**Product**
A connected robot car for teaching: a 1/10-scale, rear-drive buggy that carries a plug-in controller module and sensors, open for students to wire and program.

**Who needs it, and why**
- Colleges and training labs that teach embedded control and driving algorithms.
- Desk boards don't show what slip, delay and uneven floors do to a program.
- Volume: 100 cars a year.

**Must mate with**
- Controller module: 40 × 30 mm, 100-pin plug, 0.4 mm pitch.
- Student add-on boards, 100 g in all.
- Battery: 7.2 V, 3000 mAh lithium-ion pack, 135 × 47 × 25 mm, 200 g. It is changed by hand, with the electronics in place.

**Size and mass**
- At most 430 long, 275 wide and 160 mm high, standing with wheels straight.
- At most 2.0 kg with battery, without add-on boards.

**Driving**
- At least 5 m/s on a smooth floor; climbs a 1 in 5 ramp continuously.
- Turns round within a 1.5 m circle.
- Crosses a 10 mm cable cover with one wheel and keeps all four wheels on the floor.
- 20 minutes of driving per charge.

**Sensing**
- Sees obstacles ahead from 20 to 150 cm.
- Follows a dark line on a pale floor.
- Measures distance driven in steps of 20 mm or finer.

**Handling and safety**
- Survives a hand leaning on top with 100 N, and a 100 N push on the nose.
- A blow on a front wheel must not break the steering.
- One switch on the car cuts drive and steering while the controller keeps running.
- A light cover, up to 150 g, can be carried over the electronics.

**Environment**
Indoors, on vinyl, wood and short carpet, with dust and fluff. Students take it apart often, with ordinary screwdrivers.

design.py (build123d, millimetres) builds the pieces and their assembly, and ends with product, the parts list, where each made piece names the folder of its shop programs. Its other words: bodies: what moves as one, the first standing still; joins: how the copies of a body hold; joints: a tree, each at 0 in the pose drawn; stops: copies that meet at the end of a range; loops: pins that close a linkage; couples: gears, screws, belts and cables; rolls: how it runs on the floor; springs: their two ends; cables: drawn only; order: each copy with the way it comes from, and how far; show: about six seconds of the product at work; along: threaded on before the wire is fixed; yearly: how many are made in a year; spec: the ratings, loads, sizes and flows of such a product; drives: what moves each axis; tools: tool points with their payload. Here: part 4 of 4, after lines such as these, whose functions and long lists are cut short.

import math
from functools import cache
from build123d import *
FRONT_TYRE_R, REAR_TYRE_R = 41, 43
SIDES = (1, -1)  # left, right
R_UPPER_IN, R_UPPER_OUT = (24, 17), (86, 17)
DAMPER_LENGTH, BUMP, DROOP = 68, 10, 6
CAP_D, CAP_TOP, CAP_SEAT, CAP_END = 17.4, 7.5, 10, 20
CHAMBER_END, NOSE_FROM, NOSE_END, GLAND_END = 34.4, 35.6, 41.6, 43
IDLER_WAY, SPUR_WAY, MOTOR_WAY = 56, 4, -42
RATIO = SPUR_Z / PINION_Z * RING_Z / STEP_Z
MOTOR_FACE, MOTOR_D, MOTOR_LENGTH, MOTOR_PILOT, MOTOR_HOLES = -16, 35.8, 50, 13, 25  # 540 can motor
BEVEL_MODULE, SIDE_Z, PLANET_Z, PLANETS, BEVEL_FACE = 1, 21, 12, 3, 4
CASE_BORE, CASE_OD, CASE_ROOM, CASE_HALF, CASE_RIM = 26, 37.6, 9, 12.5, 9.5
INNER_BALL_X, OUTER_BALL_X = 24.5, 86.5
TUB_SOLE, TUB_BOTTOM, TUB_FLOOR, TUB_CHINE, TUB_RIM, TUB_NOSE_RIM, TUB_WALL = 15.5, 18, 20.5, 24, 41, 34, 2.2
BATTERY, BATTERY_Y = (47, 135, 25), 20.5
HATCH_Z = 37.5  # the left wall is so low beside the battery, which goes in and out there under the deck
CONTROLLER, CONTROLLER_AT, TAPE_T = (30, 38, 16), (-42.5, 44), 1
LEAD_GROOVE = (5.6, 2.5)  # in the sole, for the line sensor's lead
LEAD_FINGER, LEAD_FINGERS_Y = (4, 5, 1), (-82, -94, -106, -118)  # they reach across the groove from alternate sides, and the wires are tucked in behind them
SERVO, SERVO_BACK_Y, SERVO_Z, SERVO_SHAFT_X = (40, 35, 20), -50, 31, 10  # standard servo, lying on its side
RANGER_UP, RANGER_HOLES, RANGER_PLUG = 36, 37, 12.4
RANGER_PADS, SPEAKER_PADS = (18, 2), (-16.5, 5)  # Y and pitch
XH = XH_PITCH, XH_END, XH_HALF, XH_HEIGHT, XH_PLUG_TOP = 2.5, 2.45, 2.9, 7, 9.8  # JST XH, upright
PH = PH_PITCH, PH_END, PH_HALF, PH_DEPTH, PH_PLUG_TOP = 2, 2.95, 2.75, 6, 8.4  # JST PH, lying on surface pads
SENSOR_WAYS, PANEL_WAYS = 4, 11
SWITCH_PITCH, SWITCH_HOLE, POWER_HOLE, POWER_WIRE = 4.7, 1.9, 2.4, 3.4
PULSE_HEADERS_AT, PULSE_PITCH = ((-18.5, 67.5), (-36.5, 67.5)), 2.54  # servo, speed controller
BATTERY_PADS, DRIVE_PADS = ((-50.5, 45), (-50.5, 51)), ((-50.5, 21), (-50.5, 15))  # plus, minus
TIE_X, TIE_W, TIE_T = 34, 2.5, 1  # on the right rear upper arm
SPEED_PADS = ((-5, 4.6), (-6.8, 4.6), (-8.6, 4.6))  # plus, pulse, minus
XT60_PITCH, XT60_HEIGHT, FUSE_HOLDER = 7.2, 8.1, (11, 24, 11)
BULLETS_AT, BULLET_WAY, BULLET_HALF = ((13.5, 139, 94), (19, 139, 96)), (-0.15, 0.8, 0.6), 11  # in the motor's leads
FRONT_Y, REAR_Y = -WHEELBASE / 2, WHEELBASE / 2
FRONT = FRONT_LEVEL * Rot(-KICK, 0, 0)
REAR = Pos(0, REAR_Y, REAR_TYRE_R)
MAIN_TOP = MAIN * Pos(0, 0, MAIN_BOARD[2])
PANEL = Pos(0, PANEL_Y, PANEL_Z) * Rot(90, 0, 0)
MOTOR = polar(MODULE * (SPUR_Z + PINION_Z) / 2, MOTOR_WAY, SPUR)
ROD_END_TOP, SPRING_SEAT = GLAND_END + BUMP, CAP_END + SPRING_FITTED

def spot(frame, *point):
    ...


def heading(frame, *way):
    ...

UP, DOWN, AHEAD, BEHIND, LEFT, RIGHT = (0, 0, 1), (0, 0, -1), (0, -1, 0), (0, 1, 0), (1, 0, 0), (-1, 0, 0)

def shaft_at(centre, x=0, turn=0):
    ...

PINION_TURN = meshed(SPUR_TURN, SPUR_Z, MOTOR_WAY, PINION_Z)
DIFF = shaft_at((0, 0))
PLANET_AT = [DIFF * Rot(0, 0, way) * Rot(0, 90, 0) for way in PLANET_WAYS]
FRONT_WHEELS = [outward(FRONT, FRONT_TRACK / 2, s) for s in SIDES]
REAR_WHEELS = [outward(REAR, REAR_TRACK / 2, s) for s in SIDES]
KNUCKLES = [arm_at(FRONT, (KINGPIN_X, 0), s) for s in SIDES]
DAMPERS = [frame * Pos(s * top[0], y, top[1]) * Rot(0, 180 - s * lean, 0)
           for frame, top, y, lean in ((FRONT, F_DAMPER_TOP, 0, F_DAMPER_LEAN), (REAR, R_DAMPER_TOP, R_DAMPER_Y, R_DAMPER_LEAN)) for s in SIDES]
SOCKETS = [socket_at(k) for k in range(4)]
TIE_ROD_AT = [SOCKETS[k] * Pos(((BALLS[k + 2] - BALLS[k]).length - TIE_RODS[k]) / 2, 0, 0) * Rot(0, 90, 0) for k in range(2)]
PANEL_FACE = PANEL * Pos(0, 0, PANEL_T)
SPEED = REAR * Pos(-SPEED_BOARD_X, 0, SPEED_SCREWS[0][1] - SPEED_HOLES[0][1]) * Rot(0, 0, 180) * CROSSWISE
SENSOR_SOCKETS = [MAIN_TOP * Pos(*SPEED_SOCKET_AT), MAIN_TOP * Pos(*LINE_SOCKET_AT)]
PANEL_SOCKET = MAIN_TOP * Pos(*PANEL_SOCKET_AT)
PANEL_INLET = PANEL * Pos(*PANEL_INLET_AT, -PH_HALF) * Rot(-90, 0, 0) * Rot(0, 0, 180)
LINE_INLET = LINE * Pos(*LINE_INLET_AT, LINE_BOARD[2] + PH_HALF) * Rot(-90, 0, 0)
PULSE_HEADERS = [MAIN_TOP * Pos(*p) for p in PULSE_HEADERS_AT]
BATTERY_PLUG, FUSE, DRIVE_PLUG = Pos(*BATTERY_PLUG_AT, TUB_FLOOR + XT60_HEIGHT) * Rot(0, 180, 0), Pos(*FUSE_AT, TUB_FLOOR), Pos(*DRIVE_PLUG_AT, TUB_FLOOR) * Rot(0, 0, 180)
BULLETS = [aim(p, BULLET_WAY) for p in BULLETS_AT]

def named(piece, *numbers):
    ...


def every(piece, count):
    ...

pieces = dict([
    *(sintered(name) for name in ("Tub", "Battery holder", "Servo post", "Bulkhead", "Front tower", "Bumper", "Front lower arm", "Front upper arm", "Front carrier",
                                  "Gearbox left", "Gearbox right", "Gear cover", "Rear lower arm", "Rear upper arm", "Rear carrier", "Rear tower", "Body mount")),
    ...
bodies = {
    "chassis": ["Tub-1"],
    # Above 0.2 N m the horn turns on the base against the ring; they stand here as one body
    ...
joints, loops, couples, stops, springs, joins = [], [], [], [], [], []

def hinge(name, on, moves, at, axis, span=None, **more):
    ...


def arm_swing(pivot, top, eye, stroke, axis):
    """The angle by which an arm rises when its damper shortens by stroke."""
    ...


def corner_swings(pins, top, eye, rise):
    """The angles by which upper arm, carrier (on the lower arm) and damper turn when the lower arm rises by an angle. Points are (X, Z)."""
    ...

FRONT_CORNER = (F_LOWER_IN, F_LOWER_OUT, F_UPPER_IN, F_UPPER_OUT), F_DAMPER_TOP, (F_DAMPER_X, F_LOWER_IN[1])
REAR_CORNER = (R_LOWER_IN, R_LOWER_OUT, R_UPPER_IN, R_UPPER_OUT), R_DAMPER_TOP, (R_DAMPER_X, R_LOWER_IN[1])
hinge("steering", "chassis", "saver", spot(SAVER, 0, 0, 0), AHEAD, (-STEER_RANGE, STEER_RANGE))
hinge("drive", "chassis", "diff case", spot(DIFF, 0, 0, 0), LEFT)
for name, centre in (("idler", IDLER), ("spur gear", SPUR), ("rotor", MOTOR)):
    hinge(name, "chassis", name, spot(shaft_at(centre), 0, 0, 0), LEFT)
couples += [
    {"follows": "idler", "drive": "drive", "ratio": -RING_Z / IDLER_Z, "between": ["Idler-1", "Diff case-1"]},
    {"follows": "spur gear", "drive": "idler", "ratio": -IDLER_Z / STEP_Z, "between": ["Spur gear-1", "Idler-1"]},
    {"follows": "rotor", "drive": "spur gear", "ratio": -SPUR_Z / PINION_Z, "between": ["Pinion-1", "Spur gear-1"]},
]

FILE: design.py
for n, place in enumerate(PLANET_AT, 1):
    hinge(f"planet {n}", "diff case", f"planet {n}", spot(place, 0, 0, SIDE_Z * BEVEL_MODULE / 2), heading(place, *UP))
    couples.append({"follows": f"planet {n}", "drive": "left output", "ratio": -SIDE_Z / PLANET_Z, "between": [f"Planet bevel-{n}", "Side bevel-1"]})
couples.append({"follows": "right output", "drive": "planet 1", "ratio": PLANET_Z / SIDE_Z, "between": ["Side bevel-2", "Planet bevel-1"]})

for n, (side, s) in enumerate(zip(("left", "right"), SIDES), 1):
    front, rear, pair = f"front {side}", f"rear {side}", (2 * n - 1, 2 * n)
    bodies |= {
        f"{front} lower arm": [f"Front lower arm-{n}", f"Short pin-{n}", f"Long step screw-{n}"],
        f"{front} upper arm": [f"Front upper arm-{n}", f"Front upper pin-{n}", f"Short pin-{n + 2}"],
        f"{front} carrier": [f"Front carrier-{n}", f"Kingpin-{n}"],
        f"{side} knuckle": [f"Knuckle-{n}", f"Front axle-{n}", f"Ball stud-{n + 2}", f"Wheel nut-{n}", f"Bearing spacer-{n}", *named("Wheel bearing inner", *pair)],
        f"{front} wheel": [f"Front wheel-{n}", f"Front tyre-{n}", *named("Wheel bearing outer", *pair)],
        f"{side} tie rod": [f"{side.title()} tie rod-1", *named("Ball socket", n, n + 2)],
        f"{rear} lower arm": [f"Rear lower arm-{n}", f"Rear hub pin-{n}", f"Step screw-{n + 4}"],
        f"{rear} upper arm": [f"Rear upper arm-{n}", f"Short pin-{n + 6}"],
        f"{rear} carrier": [f"Rear carrier-{n}", *named("Wheel bearing outer", 2 * n + 3, 2 * n + 4)],
        f"{rear} wheel": [f"Rear wheel-{n}", f"Rear tyre-{n}", f"Rear axle-{n}", f"Hub pin-{n}", f"Hex hub-{n}", f"Wheel nut-{n + 2}", *named("Wheel bearing inner", 2 * n + 3, 2 * n + 4)],
        f"{side} output": [f"Side bevel-{n}", f"Joint cup-{n}", f"Bevel pin-{n}"],
        f"{side} drive shaft": [f"Drive shaft-{n}", *named("Drive pin", *pair)],
    }
    for corner, frame, k, spring, (pins, top, eye) in ((front, FRONT, n, f"Front spring-{n}", FRONT_CORNER), (rear, REAR, n + 2, f"Rear spring-{n}", REAR_CORNER)):
        lower_in, lower_out, upper_in, upper_out = (spot(frame, s * x, 0, z) for x, z in pins)
        lifts, damper = heading(frame, 0, -s, 0), DAMPERS[k - 1]
        bodies[f"{corner} damper"] = [f"Damper cap-{k}", f"Diaphragm-{k}", f"Damper body-{k}", f"Damper gland-{k}", *named("Rod seal", 2 * k - 1, 2 * k)]
        bodies[f"{corner} damper rod"] = [f"Damper rod-{k}", f"Piston-{k}", f"Rod end-{k}", *named("Piston clip", 2 * k - 1, 2 * k)]
        swing = [arm_swing(lower_in, spot(damper, 0, 0, 0), spot(damper, 0, 0, DAMPER_LENGTH), stroke, lifts) for stroke in (-DROOP, BUMP)]
        ends = {"lower arm": swing, **dict(zip(("upper arm", "carrier", "damper"), zip(*(corner_swings(pins, top, eye, rise) for rise in swing))))}  # at full droop and full bump
        for link, on, at in (("lower arm", "chassis", lower_in), ("upper arm", "chassis", upper_in), ("carrier", f"{corner} lower arm", lower_out), ("damper", "chassis", spot(damper, 0, 0, 0))):
            hinge(f"{corner} {link}", on, f"{corner} {link}", at, lifts, sorted(ends[link]), lifted=True)
        joints.append({"name": f"{corner} spring", "type": "slide", "on": f"{corner} damper", "moves": f"{corner} damper rod", "at": spot(damper, 0, 0, CHAMBER_END), "axis": heading(damper, *DOWN), "range": [-DROOP, BUMP], "lifted": True})
        loops += [{"between": [f"{corner} upper arm", f"{corner} carrier"], "at": upper_out, "axis": lifts},
                  {"between": [f"{corner} damper rod", f"{corner} lower arm"], "at": spot(damper, 0, 0, DAMPER_LENGTH), "axis": lifts}]
        for joint, (droop, bump) in (("spring", (-DROOP, BUMP)), *ends.items()):
            stops += [{"joint": f"{corner} {joint}", "at": bump, "between": [f"Rod end-{k}", f"Damper gland-{k}"]}, {"joint": f"{corner} {joint}", "at": droop, "between": [f"Piston clip-{2 * k}", f"Damper body-{k}"]}]
        springs.append({"copy": spring, "from": [f"{corner} damper", spot(damper, 0, 0, CAP_END)], "to": [f"{corner} damper rod", spot(damper, 0, 0, SPRING_SEAT)]})
    # The tie rod turns the knuckle 38 degrees on the inside of a bend and 27 on the outside, and no further
    hinge(f"{side} kingpin", f"{front} carrier", f"{side} knuckle", spot(KNUCKLES[n - 1], 0, 0, 0), heading(FRONT, *UP))
    hinge(f"{front} wheel", f"{side} knuckle", f"{front} wheel", spot(FRONT_WHEELS[n - 1], 0, 0, 0), LEFT)
    # The rod forms its own thread in the nylon sockets, which locks it; its balls swing only as far as servo and arms take them
    joints.append({"name": f"{side} tie rod", "type": "ball", "on": "saver", "moves": f"{side} tie rod", "at": spot(SOCKETS[n - 1], 0, 0, 0), "axis": heading(SOCKETS[n - 1], *LEFT)})
    loops.append({"type": "ball", "between": [f"{side} tie rod", f"{side} knuckle"], "at": spot(SOCKETS[n + 1], 0, 0, 0)})
    hinge(f"{side} output", "diff case", f"{side} output", spot(DIFF, 0, 0, s * CASE_HALF), LEFT)
    hinge(f"{rear} wheel", f"{rear} carrier", f"{rear} wheel", spot(REAR_WHEELS[n - 1], 0, 0, 0), LEFT)
    # The drive shaft's balls also slide lengthwise, captive between the floors of their cups
    joints.append({"name": f"{side} drive shaft", "type": "ball", "on": f"{side} output", "moves": f"{side} drive shaft", "at": spot(REAR, s * INNER_BALL_X, 0, 0), "axis": list(LEFT)})
    loops += [{"type": "slot", "between": [cup, f"{side} drive shaft"], "at": spot(REAR, s * x, y, 0), "axis": list(BEHIND), "along": list(LEFT)}
              for cup, x, y in ((f"{side} output", INNER_BALL_X, 1), (f"{rear} wheel", OUTER_BALL_X, 1), (f"{rear} wheel", OUTER_BALL_X, -1))]
    joins += [[f"Front tyre-{n}", f"Front wheel-{n}", "glue"], [f"Rear tyre-{n}", f"Rear wheel-{n}", "glue"], [f"Front axle-{n}", f"Knuckle-{n}", "press"],
              *([pin, f"Drive shaft-{n}", "press"] for pin in named("Drive pin", *pair)), [f"Headlight-{n}", "Panel board-1", "solder"], [f"Side light-{n}", "Panel board-1", "solder"]]
bodies["rear right upper arm"].append("Cable tie-1")
bodies["rear right wheel"].append("Wheel marker-1")
bodies["rear right carrier"] += ["Speed board-1", *every("Speed board screw", 2)]
joins += [*([pin, "Star hub-1", "press"] for pin in every("Star pin", PLANETS)), ["Wheel marker-1", "Rear wheel-2", "glue"], ["Speaker-1", "Panel board-1", "glue"],
          ["Controller tape-1", "Tub-1", "glue"], ["Speed controller-1", "Controller tape-1", "glue"], ["Battery pad-1", "Battery holder-1", "glue"],
          ["Holder insert-1", "Tub-1", "press"],  # pressed in hot, so that the nylon flows round its knurl
          ["Body clip-1", "Rear tower-1", "snap"], ["Cable tie-1", "Rear upper arm-2", "clamp"]]
ON_MAIN_BOARD = [*every("Toggle switch", 2), *every("Sensor socket", 2), "Ribbon socket-1", *every("Pulse header", 2), "Module socket-1", *every("Module standoff", 2), "Student socket-1", *every("Student post", 4)]
ON_MODULE = ["Radio socket-1", *every("Radio standoff", 2)]
joins += [*([part, "Main board-1", "solder"] for part in ON_MAIN_BOARD), *([part, "Module board-1", "solder"] for part in (*ON_MODULE, "Module plug-1")),
          ["Radio plug-1", "Radio board-1", "solder"], ["Panel socket-1", "Panel board-1", "solder"], ["Line socket-1", "Line board-1", "solder"],
          # Plugs are pushed in by hand, and held by their contacts and detents
          *([f"{name} plug-{n}", f"{name} socket-{n}", "press"] for name, count in (("Sensor", 2), ("Line", 1), ("Ribbon", 1), ("Panel", 1), ("Battery", 1), ("Drive", 1), ("Motor", 2)) for n in range(1, count + 1)),
          *([f"Pulse plug-{n}", f"Pulse header-{n}", "press"] for n in (1, 2)), ["Fuse-1", "Fuse holder-1", "press"],
          *([loose, "Tub-1", "rests"] for loose in ("Battery socket-1", "Drive socket-1", "Fuse holder-1"))]


# ---- Order of assembly
def put(copies, way=None, travel=30, frame=Location()):
    step = {"put": [copies] if isinstance(copies, str) else list(copies)}
    return step | {"from": heading(frame, *way), "travel": travel} if way else step


def group(name, *steps):
    return {"group": name, "steps": list(steps)}


def over_hatch(travel):
    return [[0, 0, HATCH_Z - TUB_FLOOR + 0.2], [travel, 0, 0]]


def rings(bearing, n):
    return [f"{bearing} inner-{n}", f"{bearing} outer-{n}"]


def damper_steps(k):
    at = DAMPERS[k - 1]
    return [
        group(f"piston {k}", put(f"Damper rod-{k}"), put(f"Piston clip-{2 * k}", AHEAD, 8, at), put(f"Piston-{k}", DOWN, 10, at), put(f"Piston clip-{2 * k - 1}", AHEAD, 8, at)),
        group(f"damper {k}", put(f"Damper body-{k}"), put(f"@piston {k}", DOWN, 55, at), put(f"Rod seal-{2 * k - 1}", UP, 30, at), put(f"Rod seal-{2 * k}", UP, 30, at), put(f"Damper gland-{k}", UP, 30, at),
              put(f"Diaphragm-{k}", DOWN, 10, at), put(f"Damper cap-{k}", DOWN, 15, at), put(f"Front spring-{k}" if k < 3 else f"Rear spring-{k - 2}", UP, 45, at), put(f"Rod end-{k}", UP, 15, at)),
    ]


def front_corner(n, out):
    return [
        group(f"knuckle {n}", put(f"Knuckle-{n}"), put(f"Front axle-{n}", out, 15), put(f"Ball stud-{n + 2}", UP, 10, FRONT)),
        group(f"front hub {n}", put(f"Front carrier-{n}"), put(f"@knuckle {n}", out, 20), put(f"Kingpin-{n}", UP, 25, FRONT)),
        put(f"Front lower arm-{n}", out, 15), put(f"Long pin-{n}", AHEAD, 45, FRONT), put(f"@front hub {n}", out, 20), put(f"Short pin-{n}", AHEAD, 25, FRONT),
        put(f"Front upper arm-{n}", UP, 20, FRONT), put([f"Front upper pin-{n}", f"Short pin-{n + 2}"], AHEAD, 35, FRONT),
        *damper_steps(n), put(f"@damper {n}", DOWN, 60, DAMPERS[n - 1]), put(f"Long step screw-{n}", AHEAD, 25, FRONT),
    ]


def rear_corner(n, out, inward):
    return [
        group(f"drive shaft {n}", put(f"Drive shaft-{n}"), put(named("Drive pin", 2 * n - 1, 2 * n), BEHIND, 12)),
        group(f"rear hub {n}", put(f"Rear carrier-{n}"), put(rings("Wheel bearing", 2 * n + 3), inward, 15), put(rings("Wheel bearing", 2 * n + 4), out, 10), put(f"Rear axle-{n}", inward, 45),
              put(f"Hub pin-{n}", BEHIND, 15), put(f"Hex hub-{n}", out, 20)),
        put(f"Rear lower arm-{n}", out, 15), put(f"Long pin-{n + 2}", AHEAD, 45), put(f"@drive shaft {n}", out, 15), put(f"@rear hub {n}", out, 20), put(f"Rear hub pin-{n}", AHEAD, 30),
        put(f"Rear upper arm-{n}", UP, 20), put(named("Short pin", n + 4, n + 6), AHEAD, 25),
    ]


def wheel_steps(n, out, inward):
    return [
        group(f"front wheel {n}", put(f"Front wheel-{n}"), put(f"Front tyre-{n}", out, 30), put(rings("Wheel bearing", 2 * n - 1), inward, 15), put(f"Bearing spacer-{n}", out, 15), put(rings("Wheel bearing", 2 * n), out, 12)),
        group(f"rear wheel {n}", put(f"Rear wheel-{n}"), put(f"Rear tyre-{n}", out, 42), *([put("Wheel marker-1", inward, 35)] if n == 2 else [])),
        put(f"@front wheel {n}", out, 35), put(f"@rear wheel {n}", out, 45), put(named("Wheel nut", n, n + 2), out, 12),
    ]


order = [
    put("Tub-1"), put("Holder insert-1", UP, 10),
    group("star", put("Star hub-1"), *(put(f"{piece}-{n}", UP, 15, place) for piece in ("Star pin", "Planet bevel") for n, place in enumerate(PLANET_AT, 1))),
    group("cover", put("Diff cover-1"), put(rings("Diff bearing", 1), LEFT, 10), put("Joint cup-1", LEFT, 20), put("Bevel pin-1", BEHIND, 25), put("Side bevel-1", RIGHT, 10)),
    group("differential", put("Diff case-1"), put(rings("Diff bearing", 2), RIGHT, 10), put("Joint cup-2", RIGHT, 20), {"put": ["Bevel pin-2"], "path": [[0, 7.5, 0], [25, 0, 0]]},
          put("Side bevel-2", LEFT, 25), put("@star", LEFT, 20), put("@cover", LEFT, 15), put(every("Diff screw", PLANETS), LEFT, 15)),
    group("idler", put("Idler-1"), put(rings("Gear bearing", 1), RIGHT, 8), put(rings("Gear bearing", 2), LEFT, 8)),
    group("spur gear", put("Spur gear-1"), put(rings("Wheel bearing", 9), RIGHT, 8), put(rings("Gear bearing", 3), LEFT, 8)),
    group("motor", put(["Motor can-1", "Motor shaft-1"]), put("Motor plate-1", RIGHT, 20)),
    group("rear end", put("Gearbox right-1"), put("@differential", LEFT, 35), put("Idler shaft-1", LEFT, 20), put("@idler", LEFT, 30), put("Gearbox left-1", LEFT, 35), put(every("Gearbox screw", 4), LEFT, 18),
          put("@motor", LEFT, 50), put(every("Motor washer", 2), RIGHT, 8), put(every("Motor screw", 2), RIGHT, 12), put("Pinion-1", RIGHT, 15), put("Grub screw-1", LEFT, 8, shaft_at(MOTOR, 0, PINION_TURN)),
          put("Spur shaft-1", RIGHT, 40), put("@spur gear", RIGHT, 45), put("Gear cover-1", RIGHT, 20), put(every("Cover screw", 3), RIGHT, 15),
          *rear_corner(1, LEFT, RIGHT), *rear_corner(2, RIGHT, LEFT), put("Rear tower-1", AHEAD, 30), put(every("Rear tower screw", 2), AHEAD, 18), put("Body clip-1", BEHIND, 15),
          *damper_steps(3), *damper_steps(4), put("@damper 3", AHEAD, 25), put("@damper 4", AHEAD, 25), put(named("Step screw", 3, 4, 5, 6), AHEAD, 18),
          put("Speed board-1", RIGHT, 25), put(every("Speed board screw", 2), RIGHT, 12)),
    group("front tower", put("Front tower-1"), put("Body mount-1", BEHIND, 10, FRONT), put(every("Mount screw", 4), AHEAD, 12, FRONT)),
    group("front end", put("Bulkhead-1"), *front_corner(1, LEFT), *front_corner(2, RIGHT), put("@front tower", UP, 25, FRONT), put(every("Front tower screw", 2), UP, 15, FRONT), put(named("Step screw", 1, 2), AHEAD, 18, FRONT),
          put("Panel bracket-1", AHEAD, 10), put(every("Bracket screw", 4), AHEAD, 12), put("Bumper-1", DOWN, 25, FRONT), put(every("Bumper screw", 3), DOWN, 15, FRONT),
          group("line sensor", put("Line board-1"), put("Line socket-1", DOWN, 10), put("Line plug-1", BEHIND, 10)), put("@line sensor", DOWN, 15), put(every("Line board screw", 2), DOWN, 12)),
    put("@rear end", UP, 40), put(every("Foot screw", 2), DOWN, 15), put(every("Ear screw", 2), UP, 18),
    group("horn", put("Saver horn-1"), put(named("Ball stud", 1, 2), AHEAD, 10)),
    group("servo", put(["Servo case-1", "Servo shaft-1"]), put(every("Servo post", 2), BEHIND, 35), put(every("Servo washer", 2), AHEAD, 15), put(every("Servo screw", 2), AHEAD, 15),
          put("Saver base-1", AHEAD, 10), put("Saver ring-1", AHEAD, 12), put("@horn", AHEAD, 10), put("Saver washer-1", AHEAD, 10), put("Saver screw-1", AHEAD, 15)),
    put("@servo", UP, 40), put(every("Post screw", 2), DOWN, 15), put("@front end", AHEAD, 60), put(every("Bulkhead screw", 4), DOWN, 15), put("Cheek screw-1", LEFT, 15), put("Cheek screw-2", RIGHT, 15),
    *(step for n, rod in ((1, "Left tie rod-1"), (2, "Right tie rod-1")) for step in (
        group(f"tie rod {n}", put(rod), put(f"Ball socket-{n}", DOWN, 12, TIE_ROD_AT[n - 1]), put(f"Ball socket-{n + 2}", UP, 12, TIE_ROD_AT[n - 1])), {"put": [f"@tie rod {n}"], "path": [[0, -2, 2.5], [0, 3, 5], [SIDES[n - 1] * 110, 0, 0]]})),
    put("Controller tape-1", UP), put(["Speed controller-1", "Drive socket-1"], UP),
    *(step for n, place in enumerate(BULLETS, 1) for step in (put(f"Motor socket-{n}", UP, 30, place), put(f"Motor plug-{n}", UP, 10, place))),
    *wheel_steps(1, LEFT, RIGHT), *wheel_steps(2, RIGHT, LEFT),
    group("panel", put("Panel board-1"), put(["Speaker-1", "Distance sensor-1", *every("Headlight", 2), *every("Side light", 2)], AHEAD, 15), put(every("Sensor screw", 2), AHEAD, 12), put(every("Sensor nut", 2), BEHIND, 8),
          put("Panel socket-1", BEHIND, 10), put(every("Panel screw", 4), AHEAD, 18), put(every("Panel spacer", 4), BEHIND, 15)),
    put("@panel", AHEAD, 20), put(every("Panel nut", 4), BEHIND, 8),
    put(every("Deck post", 4), UP), put(every("Deck post screw", 4), DOWN),
    # The board's two thick leads, with their plugs and the fuse holder, are soldered in before it goes on its spacers
    group("deck", put("Deck-1"), put(every("Rail foot", 4), UP, 15), put(every("Rail", 2), UP, 15), put(every("Rail washer", 4), DOWN, 8), put(every("Rail screw", 4), DOWN, 28),
          put(every("Board spacer", 4), UP, 15), put(every("Spacer washer", 4), DOWN, 8), put(every("Spacer screw", 4), DOWN, 12),
          *(group(f"switch {n}", put([f"Toggle switch-{n}", f"Toggle lever-{n}"])) for n in (1, 2)),
          group("main board", put("Main board-1"), put("@switch 1", UP, 10), put("@switch 2", UP, 10), put(ON_MAIN_BOARD[2:], UP, 10)), put("@main board", UP, 45), put(every("Board screw", 4), UP, 12),
          group("module", put("Module board-1"), put("Module plug-1", DOWN, 8), put(ON_MODULE, UP, 8)), put("@module", UP, 15), put(every("Module screw", 2), UP, 10),
          group("radio", put("Radio board-1"), put("Radio plug-1", DOWN, 8)), put("@radio", UP, 15), put(every("Radio screw", 2), UP, 10)),
    put("@deck", UP, 40), put(every("Deck washer", 4), UP, 8), put(every("Deck screw", 4), UP, 12),
    put([*every("Sensor plug", 2), "Ribbon plug-1", "Panel plug-1"], UP, 12), put(every("Pulse plug", 2), BEHIND, 8), {"put": ["Cable tie-1"], "in_place": "tied"},
    {"put": ["Drive plug-1"], "path": [[0, -9, 0], [0, 0, TUB_RIM - TUB_FLOOR + 1], [-50, 0, 0]]},
    # Battery, holder and battery plug go in from the left with the deck on, as they do at each change
    {"put": ["Battery-1"], "path": over_hatch(100)},
    group("holder", put("Battery holder-1"), put("Battery pad-1", DOWN, 10)), {"put": ["@holder"], "path": [[7, 0, 0], [0, 0, 2], [100, 0, 0]]}, {"put": ["Holder screw-1"], "path": [[0, 0, 7], [20, 0, 0]]},
    group("fuse", put("Fuse holder-1"), put("Fuse-1", UP, 10)), group("battery plugs", put("Battery socket-1"), put("Battery plug-1", BEHIND, 15)),
    {"put": ["@fuse"], "path": over_hatch(50)}, {"put": ["@battery plugs"], "path": over_hatch(50)},
]


# ---- Cables
def harness(d, finishes, *stations, body="chassis"):
    """Wires side by side. A station is a point, the step from wire to wire there and, where it is set, the direction and the body."""
    wires = []
    for k, finish in enumerate(finishes):
        points = [Vector(station[0]) + Vector(station[1]) * (k - (len(finishes) - 1) / 2) for station in stations]
        through = []
        for i, (point, station) in enumerate(zip(points, stations)):
            way = Vector(station[2]) if len(station) > 2 and station[2] else (point - points[i - 1]).normalized() + (points[i + 1] - point).normalized()
            through.append([station[3] if len(station) > 3 else body, [round(v, 2) for v in point], [round(v, 3) for v in way.normalized()]])
        wires.append({"d": d, "finish": finish, "through": through})
    return wires


def across(step):
    return step, 0, 0


def lengthwise(step):
    return 0, step, 0


def upright(step):
    return 0, 0, step


def bullet_pair(z):
    green, yellow = (Vector(spot(place, 0, 0, z)) for place in BULLETS)
    return (green + yellow) / 2, green - yellow, BULLET_WAY


def pad_pair(pads):
    (x, plus), (_, minus) = pads
    return spot(MAIN_TOP, x, (plus + minus) / 2, 0), lengthwise(minus - plus), UP


PALE, POWER, PULSE = "#e9e2de plastic", ("red plastic", "black plastic"), ("white plastic", "red plastic", "black plastic")
CONTROLLER_X, (CONTROLLER_FRONT, CONTROLLER_BACK) = CONTROLLER_AT[0], (CONTROLLER_AT[1] + s * CONTROLLER[1] / 2 for s in (-1, 1))
LEAD_Z = TUB_SOLE + (LEAD_FINGER[2] + LEAD_GROOVE[1]) / 2
MOTOR_LEADS, MOTOR_END = ("yellow plastic", "green plastic"), shaft_at(MOTOR, MOTOR_FACE + MOTOR_LENGTH + 5, MOTOR_WAY)
battery_lead = harness(POWER_WIRE, POWER, pad_pair(BATTERY_PADS), ((-64.5, 65, 98), lengthwise(5), RIGHT), ((-79.5, 64, 80), lengthwise(3.8), DOWN), ((-74, 52, 54), (0, 2.6, -2.6)), ((-65, 15, 47), upright(-3.7)), ((-50, -28, 47), upright(-3.7)),
                       ((-20, -55, 48), upright(-3.7), LEFT), ((12, -55, 48), upright(-3.7), LEFT), ((33, -48, 42), (2.6, -1, -2.4)), (spot(FUSE, 4, -FUSE_HOLDER[1] / 2, 6), (8, 0, 2), BEHIND))
battery_lead[1]["through"].append(["chassis", spot(BATTERY_PLUG, -XT60_PITCH / 2, -10, 4), list(BEHIND)])  # the red wire ends at the fuse, the black one runs on

# Rails:  7.2 V from the battery through XT60 plug and a 30 A blade fuse, on 2.5 mm2 silicone wire; the 12 V 1 A bench adaptor feeds the converters only.
#         Drive rail 7.2 V (7 A running, 15 A at wheelspin, 32 A at stall with the cells' and leads' resistance) through four 85 A transistors and an XT60 plug to the speed controller (60 A), which drives and brakes the motor.
#         5 V 2 A from a TPS62133 behind a 2 A resettable fuse and the main switch. It runs at full duty and down to 3 V: at a stall, with 5.3 V at the battery, it gives 4.6 V.
#           It feeds the servo (1 A at stall, through a 4 A transistor), lamps (0.13 A), distance sensor, speaker and shields.
#         3.3 V 0.8 A from an AP7361C, which holds down to 4.2 V at the battery: module, radio, sensors.
# Stop:   the transistors conduct only while main switch and stop switch are on, so either switch cuts motor and servo; the stop leaves the controller running.
# Motor: speed controller, yellow and green pair with bullet plugs. A shunt (analogue input) gives its current, so that the controller drops the throttle at a stall or when it has run hot.
# Cut-out: a second small controller, locked against the students' programs, reads shunt, throttle pulse and wheel sensor. It opens the drive's transistors at a stall or before the motor runs hot, until the stop switch is turned off and on.
#         It stores the cut and the reckoned heat, so that neither the main switch nor a change of battery clears them.
# Student socket: 5 V, 3.3 V, ground and the module's free lines.
# Servo and speed controller: buffered pulses on three-wire leads. The speed controller's black wire reaches ground through a resistor, so the motor's current returns by the shunt alone.
# Distance sensor (analogue input), speaker (PAM8302) and lamps (ULN2003): the flat cable. Line sensor (two analogue inputs, beams pulsed by the ULN2003) and speed sensor (timer input): pale leads.
# In every lead the first wire joins pin 1 to pin 1, and no wires cross.
cables = [
    *harness(POWER_WIRE, POWER, ((BATTERY[0] / 2, -2, 39), lengthwise(-3.8), LEFT), ((40, 12, 46), (3.7, -1, 0)), ((43, 27, 47), across(4), BEHIND), ((43, 40, 36), across(5.5), DOWN), (spot(BATTERY_PLUG, 0, 14, 4), across(XT60_PITCH), AHEAD)),
    *battery_lead,
    *harness(POWER_WIRE, POWER[:1], (spot(FUSE, 0, FUSE_HOLDER[1] / 2, 4), across(0), BEHIND), (spot(BATTERY_PLUG, XT60_PITCH / 2, -10, 4), across(0), BEHIND)),
    *harness(POWER_WIRE, POWER, pad_pair(DRIVE_PADS), ((-64.5, 36, 98), lengthwise(-5), RIGHT), ((-79.5, 38, 78), lengthwise(-3.8), DOWN), ((-79, 31, 58), (0, -1.7, 3.4)), ((-64, 12, 56), (1.5, 1.5, 3.2)), ((-47, -6, 52), (3.2, 1.2, 1.6)),
             ((-42.5, -19, 37), across(4.5), DOWN), (spot(DRIVE_PLUG, 0, 14, 4), across(XT60_PITCH), BEHIND)),
    *harness(POWER_WIRE, POWER, (spot(DRIVE_PLUG, 0, -10, 4), across(XT60_PITCH), BEHIND), ((CONTROLLER_X, CONTROLLER_FRONT, TUB_FLOOR + 4), across(XT60_PITCH), BEHIND)),
    *harness(2.8, MOTOR_LEADS, ((CONTROLLER_X + 1, CONTROLLER_BACK, 33), across(-3), BEHIND), ((-40, 76, 41), across(-3)), ((-29, 88, 57), (-1.6, 1.6, 2)), ((-8, 94, 59), (-0.5, 2.2, 2.2)), ((11, 106, 65), (-2.6, 1.5, 0.5)), ((16.5, 116, 83), (-4, 0, -1)),
             bullet_pair(-BULLET_HALF)),
    *harness(2.8, MOTOR_LEADS, bullet_pair(BULLET_HALF), ((16, 163, 100), (-4.4, 1, 0)), ((28, 174, 80), (-2.5, 3, 0.5)), ((53, 180, 63), (-1, 6, 6)), (spot(MOTOR_END, 0, 0, 0), heading(MOTOR_END, 0, 26, 0), RIGHT)),
    *harness(1.1, PULSE, (spot(PULSE_HEADERS[0], 0, 15.25, 1.9), across(PULSE_PITCH), BEHIND), ((-18.5, 110, 74), across(1.2), DOWN), ((-18, 101, 64.5), across(1.2), AHEAD), ((-18, 70, 64.5), across(1.2), AHEAD), ((-18, -25, 64.5), across(1.2), AHEAD),
             ((-27, -42, 54), (0.8, -0.8, 0)), ((-29, -52, 37), lengthwise(-1.2), DOWN), ((-SERVO[0] / 2, -53, 28), lengthwise(-1.2), LEFT)),
    *harness(1.1, PULSE, (spot(PULSE_HEADERS[1], 0, 15.25, 1.9), across(PULSE_PITCH), BEHIND), ((-36.5, 109, 77), across(1.2), DOWN), ((-39, 101, 62), across(1.2)), ((-48, 82, 50), across(1.2)), ((CONTROLLER_X - 9, CONTROLLER_BACK, 33), across(1.2), AHEAD)),
    *harness(1, [PALE] * PANEL_WAYS, (spot(PANEL_SOCKET, 0, 0, XH_PLUG_TOP), across(XH_PITCH), UP), ((8, -57, 114), across(1.3)), ((5, -66, 123), across(1.05), AHEAD), ((3, -74, 108), across(1.05), DOWN), ((1, -74, 76), across(1.05), DOWN),
             ((0, -88, 58), across(1.05)), ((0, -98, 57.5), across(1.05), AHEAD), ((0, -103.5, 63), across(1.05), UP), ((2, -104, 80), across(1.05)), ((6, -109, 110), across(1.05)), ((5, -127, 133), across(1.05)), ((2, -143, 139), across(1.5), AHEAD),
             (spot(PANEL_INLET, 0, 0, PH_PLUG_TOP), across(PH_PITCH), DOWN)),
    *harness(1, [PALE] * SENSOR_WAYS, (spot(SENSOR_SOCKETS[1], 0, 0, XH_PLUG_TOP), across(XH_PITCH), UP), ((-24, -67, 113), across(1.2), AHEAD), ((-23, -87, 99), across(1.1)), ((-27, -86, 72), across(1.1)), ((-40, -70, 46), (1, 0.5, 0)),
             ((-44, -66, 28), lengthwise(1.1), DOWN), ((-32, -66, 17.2), lengthwise(1.1), LEFT), ((-12, -66, 17), lengthwise(1.1), LEFT), ((0, -79, LEAD_Z), across(1.1), AHEAD), ((0, -123, LEAD_Z), across(1.1), AHEAD),
             (spot(LINE_INLET, 0, 0, PH_PLUG_TOP), across(PH_PITCH), AHEAD)),
    *harness(1, [PALE] * 3, (spot(SENSOR_SOCKETS[0], -XH_PITCH / 2, 0, XH_PLUG_TOP), across(XH_PITCH), UP), ((2, 101, 111), across(1.2), BEHIND), ((0, 120, 101), across(1.1)), ((0, 137, 94), across(1.1), BEHIND), ((-9, 144, 96), lengthwise(1.1), RIGHT),
             ((-23, 135, 95), lengthwise(1.1)), ((-31, 131, 84), lengthwise(1.1)), ((-40, 131, 69), lengthwise(1.1)), ((-R_UPPER_IN[0] - TIE_X, REAR_Y + 1, REAR_TYRE_R + R_UPPER_IN[1] + 3.05), lengthwise(1.1), RIGHT, "rear right upper arm"), ((-92, 137, 67), lengthwise(1.3), RIGHT, "rear right carrier"),
             (spot(SPEED, *SPEED_PADS[1], 0), lengthwise(1.8), RIGHT, "rear right carrier")),
    *harness(0.7, ["black plastic"] * 3, (spot(PANEL_FACE, 0, RANGER_UP - RANGER_PLUG, 4), across(RANGER_PADS[1]), DOWN), (spot(PANEL_FACE, 0, RANGER_PADS[0], 0), across(RANGER_PADS[1]), BEHIND)),
    *harness(0.7, POWER, (spot(PANEL_FACE, 0, -7, -5), across(SPEAKER_PADS[1]), DOWN), (spot(PANEL_FACE, 0, -13, -5.2), across(SPEAKER_PADS[1]), DOWN), (spot(PANEL, 0, SPEAKER_PADS[0], 0), across(SPEAKER_PADS[1]), AHEAD)),
]


def ride(*strokes):
    return {f"{corner} spring": stroke for corner, stroke in zip(("front left", "front right", "rear left", "rear right"), strokes)}


product = {
    "name": "IoT robot car development platform",
    "yearly": 100,
    "pieces": pieces,
    "bodies": bodies,
    "joins": joins,
    "joints": joints,
    "loops": loops,
    "couples": couples,
    "stops": stops,
    "springs": springs,
    "drives": [
        {"joint": "drive", "by": ["Motor can-1", "Motor shaft-1"], "rated": 0.25, "peak": 1.6, "speed": round(15000 * 6 / RATIO)},
        {"joint": "steering", "by": ["Servo case-1", "Servo shaft-1"], "rated": 0.2, "peak": 0.4, "speed": 300},
    ],
    "tools": [{"on": "Main board-1", "at": spot(MAIN_TOP, 0, -20, 10), "payload_kg": 0.1}],
    "rolls": {"along": list(AHEAD), "driven_by": "rear left wheel", "wheels": [[f"{end} {side} wheel", f"{end.title()} tyre-{n}"] for end in ("front", "rear") for n, side in ((1, "left"), (2, "right"))]},
    "cables": cables,
    "order": order,
    "show": [
        {"move": {"drive": 360, "steering": 0, **ride(0, 0, 0, 0)}, "seconds": 1.5, "light": True},
        {"move": {"drive": 720, "steering": 40, **ride(1, 1, 0, 0)}, "seconds": 1.5},
        {"move": {"drive": 1080, "steering": -40, **ride(1, 1, 0, 0)}, "seconds": 1.5},
        {"move": {"drive": 1440, "steering": 0, **ride(0, 8, 6, 0)}, "seconds": 1.5},
    ],
    "spec": {"size": [246, 385, 128], "grams": 1635, "volts": 7.2,
             "loads": [{"on": "Deck-1", "newtons": 100}, {"on": "Bumper-1", "newtons": 100, "way": list(BEHIND)}]},  # a hand that leans on the car, and a knock
}
